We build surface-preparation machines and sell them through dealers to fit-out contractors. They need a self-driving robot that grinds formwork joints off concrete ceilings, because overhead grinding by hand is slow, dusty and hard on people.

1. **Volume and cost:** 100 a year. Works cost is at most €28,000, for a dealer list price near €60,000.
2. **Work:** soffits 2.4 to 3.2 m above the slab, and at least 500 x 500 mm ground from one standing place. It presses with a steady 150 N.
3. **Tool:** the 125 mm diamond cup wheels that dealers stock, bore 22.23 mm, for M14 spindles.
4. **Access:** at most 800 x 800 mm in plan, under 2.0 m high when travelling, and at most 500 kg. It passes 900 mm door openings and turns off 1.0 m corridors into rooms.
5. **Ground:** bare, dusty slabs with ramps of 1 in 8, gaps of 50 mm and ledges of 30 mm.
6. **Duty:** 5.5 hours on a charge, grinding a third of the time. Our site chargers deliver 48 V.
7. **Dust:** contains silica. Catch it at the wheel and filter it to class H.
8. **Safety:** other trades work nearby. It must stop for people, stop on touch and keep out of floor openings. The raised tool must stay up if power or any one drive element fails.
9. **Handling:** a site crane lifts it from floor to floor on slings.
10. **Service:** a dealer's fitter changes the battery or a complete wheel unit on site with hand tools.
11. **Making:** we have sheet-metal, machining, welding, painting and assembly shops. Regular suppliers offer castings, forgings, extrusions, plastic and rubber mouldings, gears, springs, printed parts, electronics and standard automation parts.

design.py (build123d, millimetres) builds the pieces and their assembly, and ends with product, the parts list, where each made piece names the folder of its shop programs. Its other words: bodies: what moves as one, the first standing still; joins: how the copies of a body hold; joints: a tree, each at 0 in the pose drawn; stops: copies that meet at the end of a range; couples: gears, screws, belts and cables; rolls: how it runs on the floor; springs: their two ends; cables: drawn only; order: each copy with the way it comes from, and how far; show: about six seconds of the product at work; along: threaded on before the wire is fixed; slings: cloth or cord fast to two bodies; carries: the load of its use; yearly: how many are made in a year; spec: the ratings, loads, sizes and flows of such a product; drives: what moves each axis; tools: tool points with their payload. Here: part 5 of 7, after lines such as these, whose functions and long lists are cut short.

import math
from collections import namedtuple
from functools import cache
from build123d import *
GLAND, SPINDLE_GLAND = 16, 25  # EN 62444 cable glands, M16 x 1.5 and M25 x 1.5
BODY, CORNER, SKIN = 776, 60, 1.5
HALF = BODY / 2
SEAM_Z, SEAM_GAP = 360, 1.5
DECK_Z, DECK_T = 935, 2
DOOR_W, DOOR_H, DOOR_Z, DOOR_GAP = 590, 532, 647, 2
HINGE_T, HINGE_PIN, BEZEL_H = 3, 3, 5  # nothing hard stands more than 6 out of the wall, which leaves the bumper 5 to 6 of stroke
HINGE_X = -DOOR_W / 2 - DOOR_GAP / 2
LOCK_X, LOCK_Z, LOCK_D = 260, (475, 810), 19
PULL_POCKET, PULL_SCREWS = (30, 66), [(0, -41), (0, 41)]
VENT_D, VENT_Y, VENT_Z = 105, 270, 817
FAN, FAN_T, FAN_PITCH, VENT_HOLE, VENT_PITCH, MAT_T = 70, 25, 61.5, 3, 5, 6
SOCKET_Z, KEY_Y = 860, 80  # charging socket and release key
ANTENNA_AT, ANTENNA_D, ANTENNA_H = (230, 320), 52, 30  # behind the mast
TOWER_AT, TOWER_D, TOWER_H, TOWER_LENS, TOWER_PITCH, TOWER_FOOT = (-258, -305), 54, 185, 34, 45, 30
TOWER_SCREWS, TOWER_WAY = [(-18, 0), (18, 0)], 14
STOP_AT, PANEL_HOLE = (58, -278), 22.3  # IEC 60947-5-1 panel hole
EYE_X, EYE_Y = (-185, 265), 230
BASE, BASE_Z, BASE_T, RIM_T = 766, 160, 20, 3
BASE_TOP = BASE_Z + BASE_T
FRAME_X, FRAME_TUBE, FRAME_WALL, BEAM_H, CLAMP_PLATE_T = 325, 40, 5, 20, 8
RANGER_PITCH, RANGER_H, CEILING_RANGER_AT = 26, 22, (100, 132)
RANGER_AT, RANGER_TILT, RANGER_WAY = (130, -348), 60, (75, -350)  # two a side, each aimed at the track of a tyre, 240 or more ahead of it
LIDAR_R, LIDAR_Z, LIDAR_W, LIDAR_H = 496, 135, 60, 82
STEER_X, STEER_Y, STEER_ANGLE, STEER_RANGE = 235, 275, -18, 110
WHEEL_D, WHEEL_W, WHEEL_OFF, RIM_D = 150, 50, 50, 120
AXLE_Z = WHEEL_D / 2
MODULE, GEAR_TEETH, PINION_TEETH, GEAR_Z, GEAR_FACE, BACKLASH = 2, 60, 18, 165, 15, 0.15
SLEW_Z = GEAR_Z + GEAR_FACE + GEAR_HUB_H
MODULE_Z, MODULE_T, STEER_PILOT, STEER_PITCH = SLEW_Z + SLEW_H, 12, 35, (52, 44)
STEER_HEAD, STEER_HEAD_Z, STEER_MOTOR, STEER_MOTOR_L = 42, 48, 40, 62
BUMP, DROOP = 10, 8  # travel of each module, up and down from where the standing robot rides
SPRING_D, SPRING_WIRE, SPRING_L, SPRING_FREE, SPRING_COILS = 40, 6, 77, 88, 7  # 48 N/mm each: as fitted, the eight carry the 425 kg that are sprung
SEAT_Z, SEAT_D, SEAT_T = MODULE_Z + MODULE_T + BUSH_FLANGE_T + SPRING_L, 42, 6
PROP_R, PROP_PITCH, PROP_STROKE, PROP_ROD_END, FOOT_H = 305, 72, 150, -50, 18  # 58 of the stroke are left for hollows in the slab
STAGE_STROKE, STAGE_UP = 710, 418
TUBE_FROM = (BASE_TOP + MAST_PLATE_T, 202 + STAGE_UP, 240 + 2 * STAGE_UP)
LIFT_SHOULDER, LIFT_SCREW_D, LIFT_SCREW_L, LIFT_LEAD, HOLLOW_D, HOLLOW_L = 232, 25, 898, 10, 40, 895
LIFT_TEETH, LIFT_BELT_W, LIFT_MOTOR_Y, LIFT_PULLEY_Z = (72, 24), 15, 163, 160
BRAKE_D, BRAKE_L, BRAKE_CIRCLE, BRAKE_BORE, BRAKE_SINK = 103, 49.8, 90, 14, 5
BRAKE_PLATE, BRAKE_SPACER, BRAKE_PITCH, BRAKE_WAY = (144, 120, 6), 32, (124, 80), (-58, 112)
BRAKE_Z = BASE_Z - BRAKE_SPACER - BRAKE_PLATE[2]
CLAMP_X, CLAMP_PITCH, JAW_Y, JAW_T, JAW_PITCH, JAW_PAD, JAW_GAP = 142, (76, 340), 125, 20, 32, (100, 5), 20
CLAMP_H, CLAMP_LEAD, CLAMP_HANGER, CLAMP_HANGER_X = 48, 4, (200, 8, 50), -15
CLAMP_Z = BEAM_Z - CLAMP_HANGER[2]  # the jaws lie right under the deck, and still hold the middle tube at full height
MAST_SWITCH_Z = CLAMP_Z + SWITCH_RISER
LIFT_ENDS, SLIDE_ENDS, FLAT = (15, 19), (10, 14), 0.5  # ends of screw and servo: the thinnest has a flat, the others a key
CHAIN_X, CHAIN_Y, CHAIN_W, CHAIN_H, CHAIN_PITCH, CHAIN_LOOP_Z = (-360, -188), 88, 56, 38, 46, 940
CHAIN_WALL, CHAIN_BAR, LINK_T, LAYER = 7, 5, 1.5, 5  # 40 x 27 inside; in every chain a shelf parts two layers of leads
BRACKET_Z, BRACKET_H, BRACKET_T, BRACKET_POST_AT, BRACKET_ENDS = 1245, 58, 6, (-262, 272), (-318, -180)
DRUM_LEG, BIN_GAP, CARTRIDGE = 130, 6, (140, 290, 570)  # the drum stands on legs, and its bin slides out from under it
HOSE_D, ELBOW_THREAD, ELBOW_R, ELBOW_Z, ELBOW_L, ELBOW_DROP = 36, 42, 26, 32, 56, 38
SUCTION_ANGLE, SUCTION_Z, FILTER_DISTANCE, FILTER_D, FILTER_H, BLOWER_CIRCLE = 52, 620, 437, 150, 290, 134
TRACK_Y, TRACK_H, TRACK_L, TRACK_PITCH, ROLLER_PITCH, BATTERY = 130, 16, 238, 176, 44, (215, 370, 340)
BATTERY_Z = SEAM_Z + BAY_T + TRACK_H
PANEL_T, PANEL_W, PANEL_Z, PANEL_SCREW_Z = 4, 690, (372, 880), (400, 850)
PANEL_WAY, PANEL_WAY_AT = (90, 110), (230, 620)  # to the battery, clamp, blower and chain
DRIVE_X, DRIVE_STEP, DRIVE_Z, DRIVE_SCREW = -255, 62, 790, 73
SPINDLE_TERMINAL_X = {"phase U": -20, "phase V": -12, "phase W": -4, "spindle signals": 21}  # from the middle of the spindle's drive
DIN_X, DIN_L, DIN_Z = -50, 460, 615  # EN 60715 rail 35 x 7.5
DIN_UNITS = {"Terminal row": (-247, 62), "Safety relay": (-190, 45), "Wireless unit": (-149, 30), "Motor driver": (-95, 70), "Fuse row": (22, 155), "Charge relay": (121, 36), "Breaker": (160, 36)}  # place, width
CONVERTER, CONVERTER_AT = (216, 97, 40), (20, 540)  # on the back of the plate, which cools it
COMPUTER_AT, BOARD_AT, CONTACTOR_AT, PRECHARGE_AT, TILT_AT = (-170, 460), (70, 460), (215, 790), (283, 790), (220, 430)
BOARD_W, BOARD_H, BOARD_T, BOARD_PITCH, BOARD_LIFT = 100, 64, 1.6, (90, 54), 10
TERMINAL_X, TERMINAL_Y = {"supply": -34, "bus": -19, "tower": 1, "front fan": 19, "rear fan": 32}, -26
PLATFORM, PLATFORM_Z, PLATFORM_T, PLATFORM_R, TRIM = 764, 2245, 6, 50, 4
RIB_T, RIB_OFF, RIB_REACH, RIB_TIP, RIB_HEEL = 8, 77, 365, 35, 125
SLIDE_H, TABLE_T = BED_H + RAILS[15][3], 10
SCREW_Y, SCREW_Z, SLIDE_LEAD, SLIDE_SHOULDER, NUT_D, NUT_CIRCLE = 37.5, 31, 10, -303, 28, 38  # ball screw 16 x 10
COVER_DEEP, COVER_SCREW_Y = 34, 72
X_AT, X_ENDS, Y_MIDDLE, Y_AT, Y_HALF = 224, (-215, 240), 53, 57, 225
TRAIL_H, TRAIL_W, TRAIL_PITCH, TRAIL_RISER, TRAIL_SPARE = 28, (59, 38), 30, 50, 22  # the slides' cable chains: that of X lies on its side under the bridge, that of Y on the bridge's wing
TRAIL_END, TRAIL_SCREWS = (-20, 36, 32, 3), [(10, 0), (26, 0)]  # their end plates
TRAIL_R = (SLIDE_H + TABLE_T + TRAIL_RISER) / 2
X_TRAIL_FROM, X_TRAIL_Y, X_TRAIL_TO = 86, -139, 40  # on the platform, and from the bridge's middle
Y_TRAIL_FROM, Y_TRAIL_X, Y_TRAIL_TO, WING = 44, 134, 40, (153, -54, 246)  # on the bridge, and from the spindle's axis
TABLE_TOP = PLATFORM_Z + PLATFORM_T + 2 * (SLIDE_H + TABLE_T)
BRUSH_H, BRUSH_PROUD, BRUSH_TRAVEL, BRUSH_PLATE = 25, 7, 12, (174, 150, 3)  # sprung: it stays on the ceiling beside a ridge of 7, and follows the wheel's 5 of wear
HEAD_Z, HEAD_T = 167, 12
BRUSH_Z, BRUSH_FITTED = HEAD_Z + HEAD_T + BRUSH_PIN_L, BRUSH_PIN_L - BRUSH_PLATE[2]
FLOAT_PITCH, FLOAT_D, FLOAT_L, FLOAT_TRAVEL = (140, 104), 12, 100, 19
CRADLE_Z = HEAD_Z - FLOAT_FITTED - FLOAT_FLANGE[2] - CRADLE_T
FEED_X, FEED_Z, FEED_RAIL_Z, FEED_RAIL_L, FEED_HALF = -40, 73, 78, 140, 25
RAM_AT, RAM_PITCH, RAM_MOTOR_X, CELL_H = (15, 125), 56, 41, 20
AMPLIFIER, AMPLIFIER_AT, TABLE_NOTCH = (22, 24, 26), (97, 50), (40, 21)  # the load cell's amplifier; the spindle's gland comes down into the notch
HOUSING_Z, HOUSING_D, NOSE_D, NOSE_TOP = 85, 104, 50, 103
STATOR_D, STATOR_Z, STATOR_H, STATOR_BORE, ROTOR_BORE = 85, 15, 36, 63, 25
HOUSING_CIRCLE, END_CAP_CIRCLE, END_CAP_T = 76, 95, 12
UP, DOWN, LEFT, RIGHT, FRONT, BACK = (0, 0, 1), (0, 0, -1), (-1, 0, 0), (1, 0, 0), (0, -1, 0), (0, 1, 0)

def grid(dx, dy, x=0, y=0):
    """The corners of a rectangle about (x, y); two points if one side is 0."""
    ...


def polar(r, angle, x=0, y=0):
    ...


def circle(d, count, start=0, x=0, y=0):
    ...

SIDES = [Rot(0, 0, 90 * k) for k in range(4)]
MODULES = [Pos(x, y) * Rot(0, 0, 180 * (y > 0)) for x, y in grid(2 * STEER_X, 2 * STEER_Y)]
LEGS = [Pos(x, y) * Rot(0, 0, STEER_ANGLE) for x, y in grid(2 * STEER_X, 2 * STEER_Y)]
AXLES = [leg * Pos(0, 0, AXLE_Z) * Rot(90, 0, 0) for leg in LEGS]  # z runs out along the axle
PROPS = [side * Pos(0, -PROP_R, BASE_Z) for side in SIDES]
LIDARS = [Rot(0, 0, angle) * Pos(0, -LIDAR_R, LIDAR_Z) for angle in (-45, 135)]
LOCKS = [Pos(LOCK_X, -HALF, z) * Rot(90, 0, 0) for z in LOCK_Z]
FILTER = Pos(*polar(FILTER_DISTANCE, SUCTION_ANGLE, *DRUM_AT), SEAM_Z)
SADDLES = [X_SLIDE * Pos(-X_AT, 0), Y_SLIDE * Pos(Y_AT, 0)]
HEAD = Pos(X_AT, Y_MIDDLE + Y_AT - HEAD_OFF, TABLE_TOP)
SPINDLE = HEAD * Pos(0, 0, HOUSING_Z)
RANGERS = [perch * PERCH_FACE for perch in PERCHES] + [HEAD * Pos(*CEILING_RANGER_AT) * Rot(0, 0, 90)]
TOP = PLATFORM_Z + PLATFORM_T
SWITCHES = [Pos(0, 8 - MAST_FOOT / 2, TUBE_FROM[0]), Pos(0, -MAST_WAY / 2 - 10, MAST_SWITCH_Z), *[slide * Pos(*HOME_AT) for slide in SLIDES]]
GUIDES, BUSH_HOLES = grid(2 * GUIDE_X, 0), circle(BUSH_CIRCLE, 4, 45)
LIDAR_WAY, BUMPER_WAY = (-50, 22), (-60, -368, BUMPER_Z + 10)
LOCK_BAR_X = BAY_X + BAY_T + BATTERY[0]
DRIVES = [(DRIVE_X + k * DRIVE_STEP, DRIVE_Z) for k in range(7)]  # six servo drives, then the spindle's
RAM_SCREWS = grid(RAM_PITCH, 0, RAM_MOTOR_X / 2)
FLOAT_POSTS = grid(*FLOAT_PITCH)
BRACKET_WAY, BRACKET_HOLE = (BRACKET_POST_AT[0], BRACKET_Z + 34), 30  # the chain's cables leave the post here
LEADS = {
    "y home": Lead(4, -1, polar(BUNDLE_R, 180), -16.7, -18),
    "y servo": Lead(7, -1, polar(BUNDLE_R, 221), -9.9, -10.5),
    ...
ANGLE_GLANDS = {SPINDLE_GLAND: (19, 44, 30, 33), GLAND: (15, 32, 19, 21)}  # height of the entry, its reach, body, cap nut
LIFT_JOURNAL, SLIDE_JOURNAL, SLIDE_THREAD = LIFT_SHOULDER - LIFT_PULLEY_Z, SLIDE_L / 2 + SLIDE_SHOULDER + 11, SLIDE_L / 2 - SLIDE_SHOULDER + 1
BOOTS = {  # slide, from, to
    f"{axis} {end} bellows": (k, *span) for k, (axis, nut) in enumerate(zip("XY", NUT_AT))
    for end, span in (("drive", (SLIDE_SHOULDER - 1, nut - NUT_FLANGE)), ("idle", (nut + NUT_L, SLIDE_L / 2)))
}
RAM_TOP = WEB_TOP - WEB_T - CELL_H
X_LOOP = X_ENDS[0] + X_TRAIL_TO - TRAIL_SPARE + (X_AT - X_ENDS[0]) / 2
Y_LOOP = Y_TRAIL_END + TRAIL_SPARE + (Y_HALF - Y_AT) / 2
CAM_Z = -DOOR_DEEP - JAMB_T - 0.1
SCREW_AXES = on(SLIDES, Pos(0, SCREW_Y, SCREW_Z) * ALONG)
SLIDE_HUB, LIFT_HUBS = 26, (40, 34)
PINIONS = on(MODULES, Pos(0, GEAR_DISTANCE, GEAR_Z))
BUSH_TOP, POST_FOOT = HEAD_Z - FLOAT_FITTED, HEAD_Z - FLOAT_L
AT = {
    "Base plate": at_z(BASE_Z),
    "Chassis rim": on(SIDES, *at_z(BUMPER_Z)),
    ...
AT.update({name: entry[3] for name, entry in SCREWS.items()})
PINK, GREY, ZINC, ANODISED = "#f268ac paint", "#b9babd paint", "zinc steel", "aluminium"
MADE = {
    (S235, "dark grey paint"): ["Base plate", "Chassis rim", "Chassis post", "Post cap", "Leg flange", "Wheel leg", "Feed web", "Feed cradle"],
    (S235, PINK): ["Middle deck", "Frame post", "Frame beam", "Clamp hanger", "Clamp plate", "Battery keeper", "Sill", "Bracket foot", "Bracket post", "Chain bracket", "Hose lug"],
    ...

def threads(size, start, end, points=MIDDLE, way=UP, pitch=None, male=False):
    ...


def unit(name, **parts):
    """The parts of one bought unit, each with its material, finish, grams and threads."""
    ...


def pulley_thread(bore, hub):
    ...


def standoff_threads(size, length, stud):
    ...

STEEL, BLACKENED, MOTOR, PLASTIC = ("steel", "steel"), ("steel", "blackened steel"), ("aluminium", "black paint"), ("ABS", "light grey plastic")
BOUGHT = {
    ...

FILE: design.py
    **unit("ball screw 16 x 10 with flange nut", Slide_ball_screw=(*STEEL, 980, threads(12, -SLIDE_JOURNAL, 11 - SLIDE_JOURNAL, pitch=1, male=True)), Slide_nut=(*STEEL, 220)),
    **unit("fixed support FK12 with angular-contact bearings and lock nut", Slide_support=(*BLACKENED, 170), Slide_support_rings=(*STEEL, 55, threads(12, -11, -3, pitch=1))),
    **unit("AC servo motor 48 V 200 W, flange 60, with encoder", Slide_servo=(*MOTOR, 750), Slide_rotor=(*STEEL, 300)),
    **unit("timing pulley HTD 5M, 20 teeth, bore 10", Slide_screw_pulley=("aluminium", ANODISED, 35, pulley_thread(SLIDE_ENDS[0], SLIDE_HUB))),
    **unit("timing pulley HTD 5M, 20 teeth, bore 14", Slide_motor_pulley=("aluminium", ANODISED, 30, pulley_thread(SLIDE_ENDS[1], SLIDE_HUB))),
    **unit("timing belt HTD 5M 250 x 9", Slide_belt=("rubber CR", "black rubber", 10)),
    **unit("hexagon standoff M4, male and female", Cover_standoff=("steel", ZINC, 10, standoff_threads(4, COVER_DEEP - SKIN, 8))),
    **unit("servo linear actuator 48 V 100 W with brake, 500 N, stroke 50", Feed_cylinder=(*MOTOR, 1500, threads(5, 0, 14, RAM_SCREWS)), Feed_rod=(*STEEL, 170, threads(8, RAM_TOP, RAM_TOP - 14))),
    **unit("in-line load cell 500 N", Load_cell=("stainless steel", "steel", 80, threads(8, 0, -10, male=True) + threads(6, CELL_H, CELL_H - 12))),
    **unit("load cell amplifier 24 V 1 W with RS-485, IP67", Cell_amplifier=("aluminium", ANODISED, 45)),
    **unit("wave washer 34.5 x 29.5 x 0.4 for bearing preload, free height 3", Wave_washer=("spring steel", "blackened steel", 1)),
    **unit("swivelling angled cable gland M25 x 1.5 with sealing insert 3 x 7", Angle_gland=("PA6", "black plastic", 40, threads(SPINDLE_GLAND, 0, -8, male=True))),
    **unit("swivelling angled cable gland M16 x 1.5 for 4 to 8", Signal_gland=("PA6", "black plastic", 14, threads(GLAND, 0, -8, male=True))),
    **unit("guide shaft 12 h6 x 100, hardened to 60 HRC and ground, tapped M6 at both ends", Float_post=(*STEEL, 82, threads(6, 0, 18) + threads(6, FLOAT_L, FLOAT_L - 18))),
    **unit("linear ball bush 12 x 21 x 57, long, sealed, with oval flange, 657 N", Float_bush=("bearing steel", "steel", 105)),
    **unit("large washer ISO 7093, M6", Float_washer=("steel", ZINC, 3)),
    **unit("rubber buffer 20 x 30 with stud M6", Float_buffer=("rubber NR", "black rubber", 18, threads(6, 0, -10, male=True))),
    **unit("fan 70 x 15, 24 V 4 W, IP68", Spindle_fan=("PBT", "black plastic", 55)),
    **unit("frameless brushless spindle motor 85 x 36, bore 25, 48 V 1500 W at 4800 rpm, with Hall sensors and thermistor", Spindle_stator=("steel", "copper", 720), Spindle_rotor=(*STEEL, 520)),
    **unit("diamond cup wheel 125, bore 22.23", Cup_wheel=(*STEEL, 480)),
    **unit("grinder lock nut M14", Wheel_nut=(*BLACKENED, 45, threads(14, 0, 10))),
    **unit("nylon brush ring 144 x 25, with a solid back", Brush_ring=("PA6", "black plastic", 55)),
    **unit("shoulder screw ISO 7379, 6 x 40, thread M5", Brush_pin=(*BLACKENED, 13, threads(5, 0, -9.5, male=True))),
    **unit("rubber buffer 20 x 25 with stud M6", Brush_buffer=("rubber NR", "black rubber", 16, threads(6, 0, -10, male=True))),
    **unit("self-adhesive edge strip 10 x 4", Edge_trim=("PVC", "#4a3f47 plastic", 160)),
    **unit("bulkhead hose elbow 36", Hose_elbow=("PA6", "#3b3a3e plastic", 60, threads(ELBOW_THREAD, 0, -16, pitch=1.5, male=True))),
    **unit("hose cuff 38 with worm-drive clip", Hose_cuff=("rubber EPDM", "#55555a plastic", 30)),
    **unit("panel nut M42 x 1.5", Elbow_nut=("PA6", "#3b3a3e plastic", 5, threads(ELBOW_THREAD, 0, 4, pitch=1.5))),
    # Cabinet
    **unit("rubber grommet for a hole of 14", Tower_grommet=("rubber EPDM", "black rubber", 1)),
    **unit("rubber grommet for a hole of 30 in a wall of 9", Bracket_grommet=("rubber EPDM", "black rubber", 2)),
    **unit("split multi-cable grommet for a hole of 30 in a wall of 8, ten ways", Foot_grommet=("rubber EPDM", "black rubber", 4)),
    **unit("rubber grommet for a hole of 39 in a wall of 6", Hose_grommet=("rubber EPDM", "black rubber", 2)),
    **unit("ribbed plug for square tube 40 x 3", Post_plug=("LDPE", "#f268ac plastic", 5)),
    **unit("self-adhesive foam sealing strip 4 x 3", Hood_seal=("foam", "black foam", 6)),
    **unit("self-adhesive foam tape 5 x 0.8", Skirt_seal=("foam", "black foam", 2)),
    **unit("dome antenna 2.4 and 5 GHz, IP67, with stud M22, gasket and coaxial lead", Antenna=("ASA", "black plastic", 110, threads(22, 0, -14, pitch=1, male=True))),
    **unit("edge grommet 100 x 70", Deck_edge_guard=("rubber EPDM", "black rubber", 8)),
    **unit("edge grommet 90 x 110", Plate_edge_guard=("rubber EPDM", "black rubber", 8)),
    **unit("diaphragm grommet 80 x 48 for a hose of 36", Hose_edge_guard=("rubber EPDM", "black rubber", 8)),
    **unit("flat cabinet hinge 60 x 56 x 3, stainless", Hinge_fixed_leaf=("stainless steel", "chrome", 42), Hinge_door_leaf=("stainless steel", "chrome", 38)),
    **unit("quarter-turn cam lock 19 with detent and adjustable grip", Lock_barrel=("zinc", "chrome", 35, threads(LOCK_D, 0, CAM_Z + 0.2, pitch=1, male=True)), Lock_cam=(*BLACKENED, 45)),
    **unit("panel nut M19 x 1", Lock_nut=("steel", ZINC, 7, threads(LOCK_D, 0, 4, pitch=1))),
    **unit("panel nut M22 x 1", Panel_nut=("steel", ZINC, 8, threads(22, 0, 4, pitch=1))),
    **unit("recessed door pull 64 x 94", Door_pull=("zinc", "#aaa6ad paint", 160, threads(3, 0, 4.2, PULL_SCREWS))),
    **unit("eye bolt DIN580 M16, 700 kg", Eye_bolt=("forged steel C15E", ZINC, 280, threads(16, 0, -27, pitch=2, male=True))),
    **unit("three-tier signal tower 24 V 6 W", Tower_body=("ABS", "black plastic", 220, threads(4, 0, 10, TOWER_SCREWS)), Tower_lens=("PC", "white plastic", 25)),
    **unit("emergency stop button 22, two channels, 24 V 6 A", Stop_button=("PA6", "#d83a2e plastic", 60, threads(22, 0, -13, pitch=1, male=True))),
    **unit("flush charging socket 60 V 30 A with two pilot contacts and cap", Charging_socket=("PA6", "black plastic", 45, threads(22, 0, -13, pitch=1, male=True))),
    **unit("fan 70 x 25, 24 V 3 W, with M4 inserts", Fan=("PBT", "black plastic", 80, threads(4, 0, -12, grid(FAN_PITCH, FAN_PITCH)))),
    **unit("fan filter frame 70 x 6", Fan_filter=("PA6", "black plastic", 10)),
    **unit("filter mat G4, 67 x 6", Fan_mat=("felt", "white felt", 1)),
    **unit("filter mat G4, 250 x 86 x 6, with adhesive rim", Hatch_mat=("felt", "white felt", 8)),
    **unit("self-adhesive foam duct 250 x 86 x 30", Exhaust_duct=("foam", "black foam", 25)),
    **unit("self-adhesive foam gasket 440 x 446 x 3, die-cut", Hatch_gasket=("foam", "black foam", 12)),
    **unit("self-adhesive foam sealing strip 10 x 3", Door_seal=("foam", "black foam", 10)),
    **unit("flush key switch 22, off, on and sprung reset, three contacts, 24 V 6 A", Release_key=("PA6", "black plastic", 70, threads(22, 0, -13, pitch=1, male=True))),
    **unit("cyclone dust separator 236 x 505 with pleated cartridge and shaker", Separator=("stainless steel", "stainless steel", 5400), Shaker_knob=("PA6", "#45464c plastic", 90)),
    **unit("dust bin 236 x 119, 5 litres, with rim gasket", Dust_bin=("stainless steel", "stainless steel", 1070)),
    **unit("toggle clip 26 x 100 for spot welding", Bin_clip=("stainless steel", "stainless steel", 40)),
    **unit("hexagon standoff M8 x 130, male and female", Separator_leg=("steel", ZINC, 145, standoff_threads(8, DRUM_LEG, 10))),
    **unit("cartridge filter 150 x 290, class H", Filter=("steel", GREY, 3600, threads(5, FILTER_H, FILTER_H - 8, circle(BLOWER_CIRCLE, 3, 30)))),
    **unit("brushless vacuum blower 48 V 500 W with its own driver, RS-485 speed control and enable input", Blower=("aluminium", ANODISED, 1700)),
    **unit("roller track 30 x 238", Roller_track=("steel", ZINC, 370)),
    **unit("index plunger M12, pin 6", Battery_catch=(*BLACKENED, 45, threads(12, 0, -BEAM_H, male=True))),
    **unit("LiFePO4 battery 48 V 120 Ah with protection, fuse and thermistors", Battery=("steel", "#26406e paint", 54000)),
    **unit("two-axis servo drive 48 V 30 A, 60 A peak, with brake outputs and safe torque off", Servo_drive=(*MOTOR, 700)),
    **unit("single-axis BLDC controller 48 V 50 A continuous, 100 A peak, with Hall and thermistor inputs, 24 V output, bus and safe torque off", Spindle_drive=(*MOTOR, 900)),
    **unit("fanless industrial computer 24 V 40 W", Computer=("aluminium", ANODISED, 1900)),
    **unit("DC contactor 48 V 125 A with mirror contact, coil 24 V", Contactor=("PA6", "black plastic", 450)),
    **unit("precharge unit 48 V: force-guided relay, coil 24 V, and resistor 10 ohm 50 W", Precharge_unit=("aluminium", ANODISED, 180)),
    **unit("tilt sensor 24 V", Tilt_sensor=(*MOTOR, 90)),
    **unit("mounting rail EN 60715, 35 x 7.5", Mounting_rail=("steel", ZINC, 150)),
    **unit("two-pole DC circuit breaker 63 A for mounting rail", Breaker=(*PLASTIC, 250)),
    **unit("row of nine blade fuse terminals 58 V 30 A, two fuse holders 14 x 51 with DC fuses of 50 A and 40 A, and a return block, for mounting rail", Fuse_row=(*PLASTIC, 620)),
    **unit("two-pole DC relay 60 V 40 A with auxiliary contact, for mounting rail, coil 24 V", Charge_relay=(*PLASTIC, 230)),
    **unit("configurable two-channel safety relay 24 V, 20 inputs, 4 safe outputs, for mounting rail", Safety_relay=("ABS", "#e8c21c plastic", 240)),
    **unit("DC converter 48 V to 24 V 300 W with remote on input, 216 x 97 x 40", Converter=("aluminium", ANODISED, 1190)),
    **unit("six-channel DC motor driver 48 V 4 A with bus, encoder inputs and safe torque off, for mounting rail", Motor_driver=(*PLASTIC, 300)),
    **unit("wireless access point 24 V 5 W with antenna socket, for mounting rail", Wireless_unit=(*PLASTIC, 200)),
    **unit("row of ten fused terminals 32 A for mounting rail", Terminal_row=(*PLASTIC, 160)),
    **unit("hexagon standoff M3 x 10, male and female", Board_standoff=("brass", "brass", 2, standoff_threads(3, BOARD_LIFT, 6))),
}
BOUGHT["Wave washer"]["flexible"] = True
for name in ("Cable chain", "X chain", "Y chain"):
    BOUGHT[name]["flexible"] = True  # it bends at the pins of its stiff links

PIECES = {name: {"folder": name.lower().replace(" ", "_"), "material": material, "finish": finish} for (material, finish), names in MADE.items() for name in names} | BOUGHT


# Bodies, joins, joints and drives


def copies(*names, part=0, of=1):
    """The copies of these pieces, or one of so many equal shares of them."""
    return [f"{name}-{k + 1}" for name in names for k in range(len(AT[name])) if k * of // len(AT[name]) == part]


def point(frame, *at):
    return [round(c, 3) for c in (frame * Pos(*(at or (0, 0, 0)))).position]


def heading(frame, way=UP):
    return [round(c, 6) for c in (frame * Pos(*way)).position - frame.position]


CORNERS = ["front left", "rear left", "front right", "rear right"]
FLANKS = ["front", "right", "rear", "left"]
SLIDE_FRAME = ["Rail bed", "Bed screw", "Slide rail", "Rail screw", "Rail tape", "Drive plate", "Drive plate screw", "Idle plate", "Idle plate screw", "Idle bearing outer ring", "Slide support", "Slide support screw", "Slide servo", "Slide servo screw", "Slide servo nut", "Slide belt", "Cover standoff", "Belt cover", "Cover screw"]
SADDLE = ["Slide carriage", "Carriage screw", "Nut block", "Block screw", "Slide nut", "Nut screw"]
switch = lambda k: copies("Home switch", "Home switch screw", part=k, of=2)
cuff = lambda k: f"Hose cuff-{k + 1}"
trail_end = lambda axis, k: copies(f"{axis} {('fixed', 'moving')[k]} end") + copies(f"{axis} chain screw", part=k, of=2)
CEILING_SENSOR = copies("Range sensor")[-1:]

BODIES = {"chassis": ["Base plate-1"]}
JOINTS, STOPS, COUPLES, DRIVEN, SPRINGS = [], [], [], [], []


def joint(name, kind, parent, body, members, at, axis, span=None, **words):
    BODIES[body] = members
    JOINTS.append({"name": name, "type": kind, "on": parent, "moves": body, "at": list(at), "axis": list(axis), **({"range": list(span)} if span else {}), **words})


def drive(name, fixed, moving, rated, peak, speed, brake=False):
    DRIVEN.append({"joint": name, "by": [fixed, moving], "rated": rated, "peak": peak, "speed": speed, "brake": brake})


for k, corner in enumerate(CORNERS):
    of_module = lambda *names: copies(*names, part=k, of=4)
    n, module, leg = k + 1, f"{corner} module", f"{corner} leg"
    spring, steer, wheel = (f"{corner} {axis}" for axis in ("suspension", "steering", "wheel"))
    joint(spring, "slide", "chassis", module, of_module("Module plate", "Guide bush", "Guide bush screw", "Slewing outer ring", "Outer ring screw", "Steering motor", "Steering motor screw", "Gear case", "Case felt", "Case screw"), point(MODULES[k], 0, 0, MODULE_Z), UP, (-DROOP, BUMP))
    joint(steer, "hinge", module, leg, of_module("Slewing inner ring", "Steering gear", "Gear screw", "Leg screw", "Leg flange", "Wheel leg", "Wheel drive", "Wheel drive screw"), point(LEGS[k], 0, 0, SLEW_Z), UP, (-STEER_RANGE - STEER_ANGLE, STEER_RANGE - STEER_ANGLE))
    joint(f"{corner} pinion", "hinge", module, f"{corner} pinion", of_module("Steering shaft", "Steering pinion", "Pinion set screw"), point(PINIONS[k]), UP)
    joint(wheel, "hinge", leg, wheel, of_module("Wheel hub", "Wheel rim", "Tyre", "Wheel screw", "Hub cap"), point(AXLES[k], 0, 0, WHEEL_OFF), heading(AXLES[k], DOWN))
    STOPS += [{"joint": spring, "at": at, "between": [f"Guide bush-{2 * n}", f"{piece}-{2 * n}"]} for at, piece in ((-DROOP, "Guide post"), (BUMP, "Spring seat"))]
    SPRINGS += [{"copy": copy, "from": [module, point(MODULES[k], *guide, SEAT_Z - SPRING_L)], "to": ["chassis", point(MODULES[k], *guide, SEAT_Z)]} for copy, guide in zip(of_module("Suspension spring"), GUIDES)]
    COUPLES.append({"follows": f"{corner} pinion", "drive": steer, "ratio": -GEAR_TEETH / PINION_TEETH, "between": [f"Steering pinion-{n}", f"Steering gear-{n}"]})
    drive(steer, f"Steering motor-{n}", f"Steering shaft-{n}", 28, 80, 90)
    drive(wheel, f"Wheel drive-{n}", f"Wheel hub-{n}", 36, 90, 380, brake=True)

for k, flank in enumerate(FLANKS):
    joint(f"{flank} prop", "slide", "chassis", f"{flank} prop", copies("Prop rod", "Prop foot", part=k, of=4), point(PROPS[k]), DOWN, (0, PROP_STROKE))
    drive(f"{flank} prop", f"Prop cylinder-{k + 1}", f"Prop rod-{k + 1}", 2000, 3000, 10, brake=True)  # its screw locks itself in place of a brake

LIFT_RANGE, LIFT_TURN = (-STAGE_UP, STAGE_STROKE - STAGE_UP), -360 / LIFT_LEAD

# The jaws meet the middle tube after JAW_GAP at every height up to the greatest; under ceilings below 2500 they meet the top tube sooner
for k, (name, jaw, way) in enumerate((("clamp", "front jaw", BACK), ("rear jaw", "rear jaw", FRONT))):
    joint(name, "slide", "chassis", jaw, copies("Clamp slider", "Clamp jaw", "Jaw pad", "Jaw screw", part=k, of=2), point(AT["Clamp slider"][k], 0, 0, -26), way, (0, JAW_GAP))
STOPS.append({"joint": "clamp", "at": JAW_GAP, "between": ["Jaw pad-1", "Middle tube-1"]})
joint("clamp screw", "hinge", "chassis", "clamp screw", ["Clamp lead screw-1"], point(AT["Clamp lead screw"][0]), BACK)
COUPLES.append({"follows": "clamp screw", "drive": "clamp", "ratio": -360 / CLAMP_LEAD, "between": ["Clamp lead screw-1", "Clamp slider-1"], "unit": True})
COUPLES.append({"follows": "rear jaw", "drive": "clamp screw", "ratio": -CLAMP_LEAD / 360, "between": ["Clamp slider-2", "Clamp lead screw-1"], "unit": True})
drive("clamp", "Clamp module-1", "Clamp lead screw-1", 1000, 1500, 5, brake=True)  # its screw locks itself in place of a brake

pads = lambda level, k: copies(f"{level} pad", f"{level} shim", f"{level} pad screw", part=k, of=2)
joint("lift", "slide", "chassis", "middle stage", copies("Lower nut", "Thrust bearing outer ring", "Nut carrier", "Carrier screw", "Tie rod", "Tie rod screw", "Middle tube", "Middle cap", "Cap buffer") + copies("Stage stop screw", part=1, of=2) + pads("Lower", 0) + pads("Upper", 1), (0, 0, TUBE_FROM[1]), UP, LIFT_RANGE)
joint("top stage", "slide", "middle stage", "platform", [cuff(3), cuff(4)] + copies("Upper nut", "Push ring", "Push ring screw", "Push tube", "Push plug", "Push plug screw", "Top tube", "Top cap", "Hub plate", "Hub tube", "End rib", "Side rib", "Diagonal rib", "Platform plate", "Edge trim", "Hose elbow", "Elbow nut", "Platform screw", "Upper bellows screw", "Upper chain end", "Upper chain screw") + ["Bellows frame-2"] + pads("Lower", 1) + copies(*SLIDE_FRAME, of=2) + switch(0) + trail_end("X", 0) + copies("X chain", "X drive bellows", "X idle bellows"), (0, 0, TUBE_FROM[2]), UP, LIFT_RANGE)
joint("lift screw", "hinge", "chassis", "lift screw", copies("Inner screw", "Lift support rings", "Lift screw pulley", "Brake rotor") + ["Lift pulley set screw-1"], (0, 0, LIFT_SHOULDER), UP)
joint("lift rotor", "hinge", "chassis", "lift rotor", copies("Lift rotor", "Lift motor pulley") + ["Lift pulley set screw-2"], (0, LIFT_MOTOR_Y, BASE_TOP), UP)
joint("hollow screw", "hinge", "middle stage", "hollow screw", copies("Hollow screw", "Thrust bearing inner ring"), point(AT["Hollow screw"][0]), UP)
COUPLES += [
    {"follows": "lift screw", "drive": "lift", "ratio": LIFT_TURN, "between": ["Inner screw-1", "Lower nut-1"], "unit": True},
    {"follows": "lift rotor", "drive": "lift screw", "between": ["Lift motor pulley-1", "Lift screw pulley-1"], "belt": "Lift belt-1"},
    {"follows": "hollow screw", "drive": "lift screw", "ratio": 1, "between": ["Hollow screw-1", "Inner screw-1"], "unit": True},  # keyed to the inner screw
    {"follows": "top stage", "drive": "hollow screw", "ratio": 1 / LIFT_TURN, "between": ["Upper nut-1", "Hollow screw-1"], "unit": True},
]
for name, buffer, comes_down, pad, stop in (("lift", "Foot buffer-1", "Middle tube-1", 4, 1), ("top stage", "Cap buffer-1", "Top cap-1", 8, 3)):
    STOPS += [{"joint": name, "at": LIFT_RANGE[0], "between": [comes_down, buffer]}, {"joint": name, "at": LIFT_RANGE[1], "between": [f"Lower pad-{pad}", f"Stage stop screw-{stop}"]}]
drive("lift", "Lift servo-1", "Lift rotor-1", 3800, 9000, 50, brake=True)

for k, (axis, parent, body, members, way, span) in enumerate((
    ("x", "platform", "bridge", ["Bridge-1"] + copies(*SLIDE_FRAME, part=1, of=2) + switch(1) + trail_end("X", 1) + trail_end("Y", 0) + copies("Y chain", "Y drive bellows", "Y idle bellows"), RIGHT, [end - X_AT for end in X_ENDS]),
    ("y", "bridge", "table", copies("Head table", "Feed upright", "Upright screw", "Feed rail", "Feed rail screw", "Feed cylinder", "Feed cylinder screw", "Range sensor screw", "Cell amplifier", "Amplifier screw", "Chain standoff") + CEILING_SENSOR + trail_end("Y", 1), BACK, (-Y_HALF - Y_AT, Y_HALF - Y_AT)),
)):
    n, of_slide = k + 1, lambda *names: copies(*names, part=k, of=2)
    joint(f"{axis} slide", "slide", parent, body, members + of_slide(*SADDLE), point(SADDLES[k], 0, 0, SLIDE_H), way, span)
    joint(f"{axis} screw", "hinge", parent, f"{axis} screw", of_slide("Slide ball screw", "Slide support rings", "Idle bearing inner ring", "Slide screw pulley") + [f"Slide pulley set screw-{2 * n - 1}"], point(SCREW_AXES[k]), way)
    joint(f"{axis} rotor", "hinge", parent, f"{axis} rotor", of_slide("Slide rotor", "Slide motor pulley") + [f"Slide pulley set screw-{2 * n}"], point(AT["Slide rotor"][k]), way)
    COUPLES.append({"follows": f"{axis} screw", "drive": f"{axis} slide", "ratio": -360 / SLIDE_LEAD, "between": [f"Slide ball screw-{n}", f"Slide nut-{n}"], "unit": True})
    COUPLES.append({"follows": f"{axis} rotor", "drive": f"{axis} screw", "between": [f"Slide motor pulley-{n}", f"Slide screw pulley-{n}"], "belt": f"Slide belt-{n}"})
    drive(f"{axis} slide", f"Slide servo-{n}", f"Slide rotor-{n}", 350, 1000, 150)

joint("feed", "slide", "table", "cradle", copies("Feed carriage", "Feed web", "Feed web screw", "Feed web washer", "Feed cradle", "Feed rod", "Load cell", "Load cell screw", "Float bush", "Float bush screw", "Float buffer", "Float spring"), point(AT["Feed carriage"][0]), UP, (-FEED_HALF, FEED_HALF))
joint("float", "slide", "cradle", "head", [cuff(5)] + copies("Angle gland", "Signal gland", "Wave washer", "Float post", "Float post screw", "Float washer", "Float stop screw", "Fan plate", "Fan plate screw", "Spindle fan", "Spindle fan screw", "Spindle fan nut", "Head plate", "Housing screw", "Dust hood", "Hood screw", "Hose port", "Brush pin", "Brush spring", "Brush buffer", "Spindle housing", "Spindle cap", "Spindle cap screw", "Spindle stator", "Front bearing outer ring", "Rear bearing outer ring"), point(HEAD, 0, 0, CRADLE_Z), UP, (-FLOAT_TRAVEL, 0))
joint("brush", "slide", "head", "brush", copies("Brush plate", "Brush ring"), point(HEAD, 0, 0, BRUSH_Z), UP, (-BRUSH_TRAVEL, 0))
joint("spindle", "hinge", "head", "spindle", copies("Spindle shaft", "Spindle rotor", "Front bearing inner ring", "Rear bearing inner ring", "Drive ring", "Cup wheel", "Wheel nut"), point(SPINDLE), UP)
STOPS += [{"joint": "float", "at": 0, "between": ["Float washer-1", "Float bush-1"]}, {"joint": "float", "at": -FLOAT_TRAVEL, "between": ["Head plate-1", "Float buffer-1"]}]
SPRINGS += [{"copy": copy, "from": ["cradle", point(HEAD, *post, BUSH_TOP)], "to": ["head", point(HEAD, *post, HEAD_Z)]} for copy, post in zip(copies("Float spring"), FLOAT_POSTS)]
STOPS += [{"joint": "brush", "at": 0, "between": ["Brush plate-1", "Brush pin-1"]}, {"joint": "brush", "at": -BRUSH_TRAVEL, "between": ["Brush plate-1", "Brush buffer-1"]}]
SPRINGS += [{"copy": copy, "from": ["head", point(place)], "to": ["brush", point(place, 0, 0, BRUSH_FITTED)]} for copy, place in zip(copies("Brush spring"), AT["Brush spring"])]
drive("feed", "Feed cylinder-1", "Feed rod-1", 500, 750, 20, brake=True)
drive("spindle", "Spindle stator-1", "Spindle rotor-1", 3, 6, 28800)  # 150 N on the rim ask 2.9 N m at a force ratio of 0.35; in harder going the feed backs off by the current

DOOR_LOCKS = ["lower lock", "upper lock"]
joint("door", "hinge", "chassis", "door", copies("Door", "Door seal", "Hinge door leaf", "Door hinge nut", "Door hinge screw", "Lock barrel", "Lock nut", "Door pull", "Pull screw"), (HINGE_X, -HALF - HINGE_T, DOOR_Z), DOWN, (0, 180), after={lock: 90 for lock in DOOR_LOCKS}, holds_by="hand")

STOPS += [{"joint": "door", "at": 0, "between": ["Door-1", "Door jamb-1"]}, {"joint": "door", "at": 180, "between": ["Hinge door leaf-1", "Hinge fixed leaf-1"]}]
for k, lock in enumerate(DOOR_LOCKS):
    joint(lock, "hinge", "door", lock, [f"Lock cam-{k + 1}"], point(LOCKS[k]), FRONT, holds_by=[f"Lock barrel-{k + 1}", f"Lock cam-{k + 1}"])


def join(word, pieces, to):
    """Joins the copies of each piece to the copy of the other in the same share."""
    count = len(AT[to])
    return [[copy, f"{to}-{k + 1}", word] for k in range(count) for copy in copies(*pieces, part=k, of=count)]


JOINS = [
    # MIG fillet welds; TIG on sheet and aluminium
    *join("weld", ["Chassis rim", "Chassis post"], "Base plate"), *join("weld", ["Post cap"], "Chassis post"), *join("weld", ["Wheel leg"], "Leg flange"),
    *join("weld", ["Mast foot"], "Fixed tube"), *join("weld", ["Middle cap"], "Middle tube"), *join("weld", ["Top cap"], "Top tube"), *join("weld", ["Push ring", "Push plug"], "Push tube"),
    *join("weld", ["Frame post"], "Middle deck"), *join("weld", ["Clamp hanger"], "Clamp plate"), *join("weld", ["Clamp hanger"], "Frame beam"), *[["Battery keeper-1", post, "weld"] for post in copies("Frame post", part=1, of=2)], *[[f"Frame post-{k + 1}", f"Frame beam-{k % 2 + 1}", "weld"] for k in range(4)],
    *join("weld", ["Front shell", "Rear shell", "Right wall", "Recess wall", "Door jamb", "Bellows collar"], "Deck"), *join("weld", ["Right wall", "Recess wall", "Door jamb"], "Front shell"),
    *join("weld", ["Right wall", "Recess wall"], "Rear shell"), *join("weld", ["Chain bracket", "Bracket foot"], "Bracket post"), *join("weld", ["Hose lug"], "Chain bracket"), ["Door jamb-1", "Sill-1", "weld"],
    *[[sill, f"{wall}-1", "weld"] for sill, wall in zip(copies("Sill"), ("Front shell", "Right wall", "Rear shell"))],
    *[pair for plate_name in ("Hub plate", "Platform plate") for pair in join("weld", ["Hub tube", "End rib", "Side rib", "Diagonal rib"], plate_name)],
    *join("weld", ["Feed web"], "Feed cradle"), *join("weld", ["Hose port"], "Dust hood"),
    *join("glue", ["Tyre"], "Wheel rim"),  # the tread is cast onto the primed rim
    *join("glue", ["Hub cap"], "Wheel rim"), *join("press", ["Guide bush"], "Module plate"),
    *join("press", ["Shell hinge nut"], "Front shell"), *join("press", ["Door hinge nut"], "Door"),
    *[[nut, f"{wall}-1", "press"] for k, wall in enumerate(("Right wall", "Rear shell")) for nut in copies("Hatch nut", part=k, of=2)],
    *[[nut, f"{wall}-1", "press"] for k, wall in enumerate(("Front shell", "Rear shell")) for nut in copies("Vent nut", part=k, of=2)],
    *join("press", ["Idle bearing inner ring"], "Slide ball screw"),
    *join("press", ["Front bearing inner ring", "Rear bearing inner ring"], "Spindle shaft"), *join("press", ["Rear bearing outer ring"], "Spindle cap"),
    *join("glue", ["Spindle stator"], "Spindle housing"), *join("glue", ["Spindle rotor"], "Spindle shaft"), *join("glue", ["Jaw pad"], "Clamp jaw"),
    *join("glue", ["Brush ring"], "Brush plate"),  # on adhesive hook-and-loop tape, so that it can be changed
    *[[cuff(k), f"{spigot}-1", "clamp"] for k, spigot in enumerate(("Separator", "Separator", "Filter", "Hose elbow", "Hose elbow", "Hose port"))],
    *join("glue", ["Bellows frame"], "Bellows"), *join("glue", ["Edge trim"], "Platform plate"), *[["Bumper-1", rim, "glue"] for rim in copies("Chassis rim")],
    *join("glue", ["Case felt"], "Gear case"), *join("glue", ["Case wiper"], "Base plate"), *join("glue", ["Rail tape"], "Slide rail"), *join("glue", ["Door seal"], "Door"), *join("glue", ["Hatch gasket"], "Hatch"),
    ["Hood seal-1", "Middle deck-1", "glue"], ["Skirt seal-2", "Middle deck-1", "glue"], *[["Skirt seal-1", rim, "glue"] for rim in copies("Chassis rim")], *join("press", ["Post plug"], "Bracket post"), *join("press", ["Foot grommet"], "Bracket foot"),
    ["Hatch mat-1", "Hatch-1", "glue"], ["Exhaust duct-1", "Hatch-2", "glue"], *join("weld", ["Bin clip"], "Dust bin"), *join("clamp", ["Bin clip"], "Separator"),
    *[[f"{name}-1", f"{end}-{k + 1}", "glue"] for name, (k, _, _) in BOOTS.items() for end in ("Slide nut", "Slide support" if "drive" in name else "Idle plate")],
    *join("snap", DIN_UNITS, "Mounting rail"), *[["Battery-1", track, "rests"] for track in copies("Roller track")],
]


# Cables and hoses. A thick single lead is one pole; every other cable holds all the cores of its circuit. Ties and plugs are left off


def cable(d, finish, *route, radius=None):
    """A route is points, each on the body last named; its corners are rounded, to the radius last named."""
    corners, radii, body = [], [], "chassis"
    for item in route:
        if isinstance(item, str):
            body = item
        elif isinstance(item, (int, float)):
            radius = item
        else:
            corners.append((body, Vector(*item)))
            radii.append(radius or 3.5 * d)
    runs = [b[1] - a[1] for a, b in zip(corners, corners[1:])]
    through = [(*corners[0], runs[0])]
    for k, (before, after) in enumerate(zip(runs, runs[1:])):
        body, corner = corners[k + 1]
        room = min(before.length * (0.95 if k == 0 else 0.49), after.length * (0.95 if k == len(runs) - 2 else 0.49))
        lead = min(room, max(2, radii[k + 1] * math.tan(math.radians(before.get_angle(after)) / 2)))
        through += [(body, corner - before.normalized() * lead, before), (body, corner + after.normalized() * lead, after)]
    through.append((*corners[-1], runs[-1]))
    return {"d": d, "finish": finish, "through": [[body, [round(c, 1) for c in at], [round(c, 3) for c in way.normalized()]] for body, at, way in through]}


POWER, SIGNAL, WHITE = "black rubber", "grey plastic", "white plastic"
PLATE_Y, LOOM_Y, BEHIND_Y, WINDOW_X = -EYE_Y - FRAME_TUBE / 2 - PANEL_T, -336, -212, PANEL_WAY_AT[0]
DRIVE_PLUG_Z, COMPUTER_PLUG_Z, CONTACTOR_PLUG_Z = DRIVE_Z - DRIVE_SCREW + 7, COMPUTER_AT[1] - 64, CONTACTOR_AT[1] - 37


def from_drive(k, dx):
    x = DRIVES[k][0] + dx
    return [(x, PLATE_Y - 70, DRIVE_PLUG_Z), (x, PLATE_Y - 70, DRIVE_PLUG_Z - 25), (x, LOOM_Y, DIN_Z + 50)]


def din_x(name):
    return DIN_UNITS[name][0]


def from_din(name, dx, side, reach=30):
    return [(din_x(name) + dx, PLATE_Y - 42, DIN_Z + side * z) for z in (45, 45 + reach)]


def to_fuses(dx, z):
    """Down in front of the rail, and up into the fuse row's feed terminals."""
    return [(din_x("Fuse row") + dx + 60, LOOM_Y - 22, z), *from_din("Fuse row", dx, -1, DIN_Z - 45 - z)[::-1]]


def bridged(name, dx, other, other_dx, side, reach):
    """From one unit on the rail to another, above or below them."""
    return [*from_din(name, dx, side, reach), *from_din(other, other_dx, side, reach)[::-1]]


def to_relay(dx):
    return from_din("Safety relay", dx, -1)[::-1]


def from_converter(dx, z):
    """Along the plate's back, and forward through its window."""
    x, y, low = CONVERTER_AT[0] + dx, PLATE_Y + PANEL_T + CONVERTER[2] - 18, CONVERTER_AT[1] - CONVERTER[1] / 2 - 4
    return [(x, y, low), (x, y, low - 25), (WINDOW_X + dx / 4 - 40, y + 10, low - 25), (WINDOW_X + dx / 4 - 40, y + 10, z), (WINDOW_X + dx / 4 - 40, LOOM_Y - 22, z)]


def from_computer(dx):
    return [(COMPUTER_AT[0] + dx, PLATE_Y - 38, COMPUTER_PLUG_Z - z) for z in (0, 20)] + [(COMPUTER_AT[0] + dx, LOOM_Y, COMPUTER_PLUG_Z - 20)]


def from_board(terminal):
    x, y, z = BOARD_AT[0] + TERMINAL_X[terminal], PLATE_Y - BOARD_LIFT - BOARD_T - 2.5, BOARD_AT[1] + TERMINAL_Y
    return [(x, y, z), (x, y, z - 36), (x, LOOM_Y - 12, z - 36)]


def from_contactor(dx, reach=62, at=CONTACTOR_AT):
    return [(at[0] + dx, PLATE_Y - 52, CONTACTOR_PLUG_Z - z) for z in (0, reach)]


def down(x, z, start=540):
    """Through the middle deck's slot."""
    return [(x, LOOM_Y, start), (x, LOOM_Y, z)]


def behind(dx, z, top):
    """Through the mounting plate's window, and up behind it."""
    return [(WINDOW_X + dx, LOOM_Y, z), (WINDOW_X + dx, BEHIND_Y, z), (WINDOW_X + dx, BEHIND_Y, top)]


def from_wall(y, z, dx, low):
    """From the right wall over the battery, and down to the plate's window."""
    return [(HALF - 30 - 14 * (y > 20), y, z), (WINDOW_X + dx, y, z), (WINDOW_X + dx, BEHIND_Y + 12, z), (WINDOW_X + dx, BEHIND_Y + 12, low), (WINDOW_X + dx, LOOM_Y - 12, low)]


PLUG_X, PLUG_Z, RED = LOCK_BAR_X + 11, BATTERY_Z + BATTERY[2] - 35, "red plastic"
FUSE_X = [8.2 * k - 72 for k in range(9)] + [12, 38]  # drives 1 to 6, motor driver, blower, converter; spindle, charging
RETURN_X = 65
CABLES = [
    # 16 mm2 from the battery to the fuses
    *[cable(8, colour, (PLUG_X, y, PLUG_Z), (PLUG_X, y, 765), (265 + dx, BEHIND_Y, 765), (265 + dx, BEHIND_Y, 590), (265 + dx, PLATE_Y - 42, 590), (220, PLATE_Y - 42, 530), *from_din("Breaker", dx, -1, 40)[::-1]) for colour, y, dx in ((RED, -156, 0), (POWER, -144, -10))],
    cable(8, RED, *from_din("Breaker", 10, 1, 14), *from_contactor(-20, 14)[::-1]),
    cable(8, RED, *from_contactor(20), (CONTACTOR_AT[0] + 20, LOOM_Y - 22, 691), *to_fuses(0, 512)),
    cable(8, POWER, *from_din("Breaker", -10, 1, 31), (din_x("Breaker") - 10, LOOM_Y - 22, 691), *to_fuses(RETURN_X, 524)),
    cable(6, RED, *from_din("Breaker", 2, 1, 22), (din_x("Breaker") + 2, LOOM_Y - 22, 682), *to_fuses(FUSE_X[10], 540)),  # to the converter's and the charging fuse
    # Precharge: 1.5 mm2 across the contactor; its coil and contact
    *[cable(4, RED, *from_contactor(dx, reach, PRECHARGE_AT), *from_contactor(pole, reach)[::-1]) for dx, pole, reach in ((-9, 20, 14), (0, -20, 24))],
    cable(4, SIGNAL, *from_din("Safety relay", 9, 1), (din_x("Safety relay") + 9, LOOM_Y - 17, 690), (PRECHARGE_AT[0] + 9, LOOM_Y - 17, 691), *from_contactor(9, at=PRECHARGE_AT)[::-1]),
    # Charging: 6 mm2; the pilot pair to the relay's coil, and the relay's auxiliary contact
    *[cable(6, colour, *from_wall(y, SOCKET_Z - 3, dx, 606), (din_x("Charge relay") + 2 * y + 40, LOOM_Y - 12, 535), *from_din("Charge relay", 2 * y, -1, 35)[::-1]) for colour, y, dx in ((RED, -4, 24), (POWER, 4, 32))],
    cable(6, RED, *bridged("Charge relay", -8, "Fuse row", FUSE_X[10], 1, 22)),
    cable(6, POWER, *bridged("Charge relay", 8, "Fuse row", RETURN_X + 6, 1, 26)),
    cable(4, SIGNAL, *from_wall(0, SOCKET_Z + 5, 16, 616), (din_x("Charge relay") + 40, LOOM_Y - 12, 528), *from_din("Charge relay", 0, -1, 42)[::-1]),
    cable(4, SIGNAL, *bridged("Safety relay", 18, "Charge relay", 0, 1, 15)),
    # 2 x 2.5 mm2 to five drives; single leads of 6 mm2 to the lift's drive and of 10 mm2 to the spindle's
    *[cable(8, POWER, *from_din("Fuse row", FUSE_X[k], 1, reach), *[(DRIVES[k][0] + 13, PLATE_Y - 70, DRIVE_PLUG_Z - z) for z in (reach, 0)]) for k, reach in ((0, 32), (1, 32), (3, 14), (4, 14), (5, 32))],
    *[cable(d, colour, *from_din("Fuse row", dx, 1, 31), (DRIVES[k][0] + 13, PLATE_Y - y, DIN_Z + 76), (DRIVES[k][0] + 13, PLATE_Y - y, DRIVE_PLUG_Z))
      for k, fuse, d in ((2, 2, 6), (6, 9, 7)) for colour, dx, y in ((RED, FUSE_X[fuse], 66), (POWER, RETURN_X - k, 74))],
    cable(7, POWER, *bridged("Fuse row", FUSE_X[6], "Motor driver", 20, 1, 24)),
    cable(7, POWER, *from_converter(60, 668), (60, LOOM_Y - 22, 684), *from_din("Fuse row", FUSE_X[8], 1, 24)[::-1]),
    cable(7, POWER, *from_converter(20, 660), (120, LOOM_Y - 30, 684), (-200, LOOM_Y - 30, 684), *from_din("Terminal row", -24, 1, 24)[::-1]),
    *[cable(4, POWER, *bridged("Terminal row", dx, name, -10, 1, 15)) for name, dx in (("Safety relay", 20), ("Wireless unit", 10))],
    cable(5, POWER, *from_din("Terminal row", 0, 1), (DRIVES[0][0] + 8, PLATE_Y - 76, DIN_Z + 76), (DRIVES[0][0] + 8, PLATE_Y - 76, DRIVE_PLUG_Z)),  # logic and brakes, on from drive to drive with the bus
    # Safe torque off, from drive to drive; the motor driver's, and its bus
    cable(4, "yellow plastic", *from_din("Safety relay", -18, 1), (DRIVES[0][0] + 1, PLATE_Y - 76, DIN_Z + 76), (DRIVES[0][0] + 1, PLATE_Y - 76, DRIVE_PLUG_Z)),
    *[cable(4, "yellow plastic", *[(DRIVES[k][0] + dx, PLATE_Y - 76, DRIVE_PLUG_Z - z) for dx, z in ((5, 0), (5, 16), (DRIVE_STEP + 1, 16), (DRIVE_STEP + 1, 0))]) for k in range(6)],
    cable(4, "yellow plastic", *bridged("Safety relay", 12, "Motor driver", -20, 1, 20)),
    cable(4, SIGNAL, *from_computer(62), (-120, LOOM_Y, 540), *from_din("Motor driver", -32, -1)[::-1]),
    cable(4, SIGNAL, *from_din("Safety relay", -6, -1), (-196, LOOM_Y, 540), *from_computer(-20)[::-1]),
    cable(4, SIGNAL, *from_wall(KEY_Y, SOCKET_Z, 8, 624), (-100, LOOM_Y - 12, 534), *to_relay(12)),
    cable(4, SIGNAL, *from_wall(KEY_Y, SOCKET_Z - 6, 2, CONVERTER_AT[1] - 78)[:-1], *from_converter(90, 0)[1::-1]),  # the key switches the converter on
    cable(5, POWER, (*ANTENNA_AT, DECK_Z - 14), (*ANTENNA_AT, 830), *behind(0, 668, 830)[::-1], (WINDOW_X - 40, LOOM_Y - 26, 700), (din_x("Wireless unit") + 8, LOOM_Y - 26, 700), *from_din("Wireless unit", 8, 1, 40)[::-1]),  # coaxial
    cable(5, POWER, *from_din("Terminal row", -20, -1), (-250, LOOM_Y, 540), *from_computer(-80)[::-1]),
    cable(5, POWER, *from_din("Terminal row", 20, -1), (BOARD_AT[0] - 34, LOOM_Y - 12, 540), *from_board("supply")[::-1]),
    cable(4, SIGNAL, *from_din("Wireless unit", 0, -1), (-130, LOOM_Y, 540), *from_computer(40)[::-1]),
    cable(4, SIGNAL, *from_computer(-68), *from_drive(0, 5)[::-1]),
    *[cable(4, SIGNAL, *[(DRIVES[k][0] + dx, PLATE_Y - 64, DRIVE_PLUG_Z - z) for dx, z in ((7, 0), (7, 16), (DRIVE_STEP + 3, 16), (DRIVE_STEP + 3, 0))]) for k in range(6)],
    cable(4, SIGNAL, *from_computer(70), *from_board("bus")[::-1]),
    cable(4, SIGNAL, *from_computer(85), (TILT_AT[0], LOOM_Y, 376), (TILT_AT[0], PLATE_Y - 12, 376), (TILT_AT[0], PLATE_Y - 12, TILT_AT[1] - 24)),
    cable(4, SIGNAL, *from_din("Safety relay", 6, 1), (din_x("Safety relay") + 6, LOOM_Y - 12, 690), (CONTACTOR_AT[0] - 10, LOOM_Y - 12, 691), *from_contactor(-10)[::-1]),
    cable(4, SIGNAL, *from_din("Safety relay", 0, 1), *[(din_x("Safety relay"), LOOM_Y - 16, z) for z in (690, 866)], (*STOP_AT, 866), (*STOP_AT, DECK_Z - 47)),
    cable(4, SIGNAL, *from_din("Safety relay", 0, -1), *down(-72, 300), (*BUMPER_WAY[:2], 240), BUMPER_WAY, (BUMPER_WAY[0], -BASE / 2 - RIM_T, BUMPER_WAY[2])),
    cable(5, SIGNAL, *from_board("tower"), (-300, LOOM_Y - 16, 560), (-300, LOOM_Y - 16, 885), (*TOWER_AT, 885), (*TOWER_AT, DECK_Z + 20)),
    cable(4, POWER, *from_board("front fan"), (-310, LOOM_Y - 12, 545), (-310, -VENT_Y - 6, VENT_Z), (SKIN + MAT_T + FAN_T - HALF, -VENT_Y - 6, VENT_Z)),
    cable(4, POWER, *from_board("rear fan"), *behind(12, 580, VENT_Z), (WINDOW_X + 12, 345, VENT_Z), (-150, 345, VENT_Z), (-300, VENT_Y + 6, VENT_Z), (SKIN + MAT_T + FAN_T - HALF, VENT_Y + 6, VENT_Z)),
    cable(7, POWER, *from_din("Fuse row", FUSE_X[7], 1, 31), (130, LOOM_Y, 691), *behind(22, 655, 765), (WINDOW_X + 22, FILTER.position.Y, 765), point(FILTER, 42, 0, 755 - SEAM_Z)),
    cable(4, SIGNAL, *from_computer(25), (-20, LOOM_Y, 545), *behind(14, 645, 765), (WINDOW_X + 14, FILTER.position.Y - 10, 765), point(FILTER, 41, -10, 755 - SEAM_Z)),  # the blower's speed, by RS-485
    cable(4, "yellow plastic", *from_din("Safety relay", 15, 1, 26), (din_x("Safety relay") + 15, LOOM_Y - 6, 686), (130, LOOM_Y - 6, 686), *behind(8, 650, 758), (WINDOW_X + 8, FILTER.position.Y - 20, 758), point(FILTER, 37, -20, 750 - SEAM_Z)),  # and its enable
    cable(5, POWER, *from_din("Motor driver", 28, -1), (-32, LOOM_Y, 540), *behind(4, 580, 770), (WINDOW_X + 4, 270, 770), (CLAMP_X, 270, 790), (CLAMP_X, 270, CLAMP_Z + 5)),
    cable(4, SIGNAL, *from_drive(2, -4), *behind(-34, 660, 800), (WINDOW_X - 15, BEHIND_Y + 8, MAST_SWITCH_Z + 15), (0, BEHIND_Y + 8, MAST_SWITCH_Z + 15), point(SWITCHES[1], 0, -8, 15)),
    cable(4, SIGNAL, *from_drive(2, -4), *down(-88, 230), (-88, -150, 230), (0, -150, TUBE_FROM[0] + 5), point(SWITCHES[0], 0, -8, 5)),
    cable(10, POWER, *from_drive(2, -12), *down(-104, 318), (-104, LIFT_MOTOR_Y, 318), (-40, LIFT_MOTOR_Y, 318)),
    cable(5, POWER, *from_drive(2, -8), *down(-112, 306), (-112, BRAKE_WAY[1], 306), (*BRAKE_WAY, 260), (*BRAKE_WAY, BRAKE_Z - 35), (-20, 80, BRAKE_Z - 35), (0, BRAKE_D / 2, BRAKE_Z - 35)),
]
for k, (corner, drive_number) in enumerate(zip(CORNERS, (0, 1, 3, 4))):
    x, y, _ = point(MODULES[k])
    side, rear = math.copysign(1, x), y > 0
    lane, turn = side * (132 if rear else 142), [(side * 132, y, 320)] * rear
    CABLES.append(cable(8, POWER, *from_drive(drive_number, -12), *down(lane, 320), *turn, (x, y, 320), f"{corner} leg", point(LEGS[k], 0, 0, 134), point(LEGS[k], 0, 29, AXLE_Z + 30)))
    lane, (_, motor_y, z) = side * (114 if rear else 123), point(AT["Steering motor"][k], 0, STEER_MOTOR_L, STEER_HEAD_Z + STEER_HEAD / 2)
    CABLES.append(cable(6, POWER, *from_drive(drive_number, -3), *down(lane, 332), (lane, motor_y, 332), (x - side * 85, motor_y, 332), f"{corner} module", *[(x - side * dx, motor_y, z) for dx in (55, STEER_MOTOR / 2)]))
for k, (lane, dx) in enumerate(((-80, -28), (96, 14), (104, 0), (-96, -14))):
    x, y, z = end = point(PROPS[k], *((0, 69) if k % 2 else (-21, 48)), 132)
    CABLES.append(cable(5, POWER, *from_din("Motor driver", dx, -1), *down(lane, z), (lane, y, z), end))
for frame, plug, lane, way in zip(LIDARS, (-30, 60), (-150, 84), ([(-280, -305, 325)], [(84, -200, 340), (200, 60, 340), (370, 120, 325)])):
    x, y = LIDAR_WAY
    for start, dy in (([*from_computer(plug)], -2), ([*to_relay(plug / 6 - 6)[::-1], (lane, LOOM_Y + 8, 540)], 2)):  # its scans, and its safe outputs
        CABLES.append(cable(4, SIGNAL, *start, (lane, LOOM_Y + 8 + 3 * dy, 376), (lane, LOOM_Y + 8 + 3 * dy, 325), *way, point(frame, x, y + dy, 325 - LIDAR_Z), point(frame, x, y + dy, -17), point(frame, -LIDAR_W / 2, dy, -17)))
for k, way in enumerate(([*down(76, 280)], [*down(68, 286), (68, -150, 286), (200, -110, 286), (200, 75, 286)], [*down(-119, 292), (-119, 200, 292), (-75, 300, 292)], [*down(-119, 280), (-119, -75, 280), (-300, -75, 280)])):
    first, second = (lambda dx: point(RANGERS[2 * k], RANGER_PITCH / 2 + dx, 0, 11)), (lambda dx, y=0: point(RANGERS[2 * k + 1], -RANGER_PITCH / 2 - dx, y, 11))
    CABLES.append(cable(4, SIGNAL, first(4), first(20), second(20), second(4)))
    CABLES.append(cable(4, SIGNAL, *to_relay(4 * k - 20)[::-1], *way, point(SIDES[k], *RANGER_WAY, 240), point(SIDES[k], *RANGER_WAY, BASE_Z - 30), second(22, -5), second(4, -5)))


def arc(r, start, x, y):
    """Corners round a half circle."""
    return [polar(r / math.cos(math.radians(15)), start + angle, x, y) for angle in range(15, 180, 30)]


def through_chain(name):
    """From the window over the battery, up the bracket's post, and round the chain's loop."""
    lead, (low, high) = LEADS[name], CHAIN_X
    (a, b), out, y = lead.place, lead.layer * LAYER, CHAIN_Y + CHAIN_W / 2 + lead.lane
    r, x, z, across = (high - low) / 2, BRACKET_POST_AT[0] + a, BRACKET_WAY[1] + b, WINDOW_X - 21 + lead.lane
    return [(across, LOOM_Y, 630 - out), (across, BEHIND_Y + out, 630 - out), (across, BEHIND_Y + out, 800 - out), (across, 325, 800 - out), (x, BRACKET_POST_AT[1] + b, 800 - out), (x, BRACKET_POST_AT[1] + b, DECK_Z + 60),
            (x, BRACKET_POST_AT[1] + 9, z), (x, 185, z), (low - out, y, BRACKET_Z + 50), "middle stage", r + out, *[(at, y, height) for at, height in arc(r + out, 180, low + r, CHAIN_LOOP_Z)], 3.5 * lead.d, "platform"]


SLIDE_AXIS_Z, RING_Z, WING_Z = TOP + SCREW_Z, PLATFORM_Z - 76, TOP + SLIDE_H + TABLE_T + TRAIL_END[3] + TRAIL_H / 2
X_TRAIL_BACK, TRAIL_TOP = X_TRAIL_Y - 2 * TRAIL_R, WING_Z + 2 * TRAIL_R - TABLE_TOP


def under_ribs(name):
    """Over and down from the mast's chain, and under both side ribs."""
    lead = LEADS[name]
    out, y, low = lead.layer * LAYER, CHAIN_Y + CHAIN_W / 2 + lead.lane, PLATFORM_Z - 116 - lead.lane
    return [*through_chain(name), (CHAIN_X[1] + out, y, PLATFORM_Z - 12 + out), (-282 - out, y, PLATFORM_Z - 12 + out), (-282 - out, y, low), (-224 - out, -RIB_OFF, low)]


def to_bridge(name):
    """Through the front ribs' root windows, up through the front right window, and round the X chain."""
    lead = LEADS[name]
    out, z = lead.layer * LAYER, SLIDE_H / 2 + lead.x_lane
    y, low = X_TRAIL_Y + out, RING_Z - lead.x_lane
    return [*under_ribs(name), (-205 - out, y, low), (190 + z, y, low), (190 + z, y, TOP + z), TRAIL_R + out, *[(*at, TOP + z) for at in arc(TRAIL_R + out, 90, X_LOOP, X_TRAIL_Y - TRAIL_R)], 3.5 * lead.d, "bridge"]


def to_table(name, y, flex=3.5):
    """On along the bridge's right side, round the Y chain, and out of it as far as y from the spindle."""
    lead = LEADS[name]
    out, x = lead.layer * LAYER, Y_TRAIL_X + lead.y_lane
    return [*to_bridge(name), (X_AT + x, X_TRAIL_BACK - out, TOP + SLIDE_H / 2 + lead.x_lane), (X_AT + x, -160, WING_Z - out),
            TRAIL_R + out, *[(X_AT + x, *at) for at in arc(TRAIL_R + out, -90, Y_LOOP, WING_Z + TRAIL_R)], flex * lead.d, "table", point(HEAD, x, y, TRAIL_TOP + out)]


def under_bridge(name, x, y, to, top):
    """From the X chain's end to under the bridge's front window, and up through it."""
    z = TOP + SLIDE_H / 2 + LEADS[name].x_lane
    return [*to_bridge(name), (X_AT + x, X_TRAIL_BACK + LAYER, z), (X_AT + x, y, z), (X_AT + to, y, z), (X_AT + to, y, TOP + SLIDE_H + TABLE_T + top)]


def from_spindle_drive(dx):
    return [(DRIVES[6][0] + dx, PLATE_Y - 70, DRIVE_PLUG_Z), (DRIVES[6][0] + dx, PLATE_Y - 78, 675 + dx)]


def into_spindle(name, size, at, way, y):
    """In a free loop from the Y chain to a gland under the spindle, and on to the stator as bare cores."""
    (a, b), z = way, HOUSING_Z - END_CAP_T - ANGLE_GLANDS[size][0]
    x, mouth = at[0] + a, at[1] - ANGLE_GLANDS[size][1]
    return [cable(LEADS[name].d, WHITE, *from_spindle_drive(SPINDLE_TERMINAL_X[name]), *to_table(name, y, 7.5), "head", point(HEAD, x, y, z + b), point(HEAD, x, mouth + 12, z + b)),
            cable(LEADS[name].d - 3, WHITE, "head", point(HEAD, x, mouth + 12, z + b), point(HEAD, x, at[1] + b, z + b), point(SPINDLE, x, at[1] + b, 3), point(SPINDLE, 1.2 * x, 1.2 * at[1], STATOR_Z - 5))]


HOSE, CELL_Z, SIGNAL_Z = "#3b3a3e plastic", RAM_TOP + 12, HOUSING_Z - END_CAP_T - ANGLE_GLANDS[GLAND][0]
AMPLIFIER_FRONT, AMPLIFIER_BACK = AMPLIFIER_AT[1] - AMPLIFIER[1] / 2 - 4, AMPLIFIER_AT[1] + AMPLIFIER[1] / 2
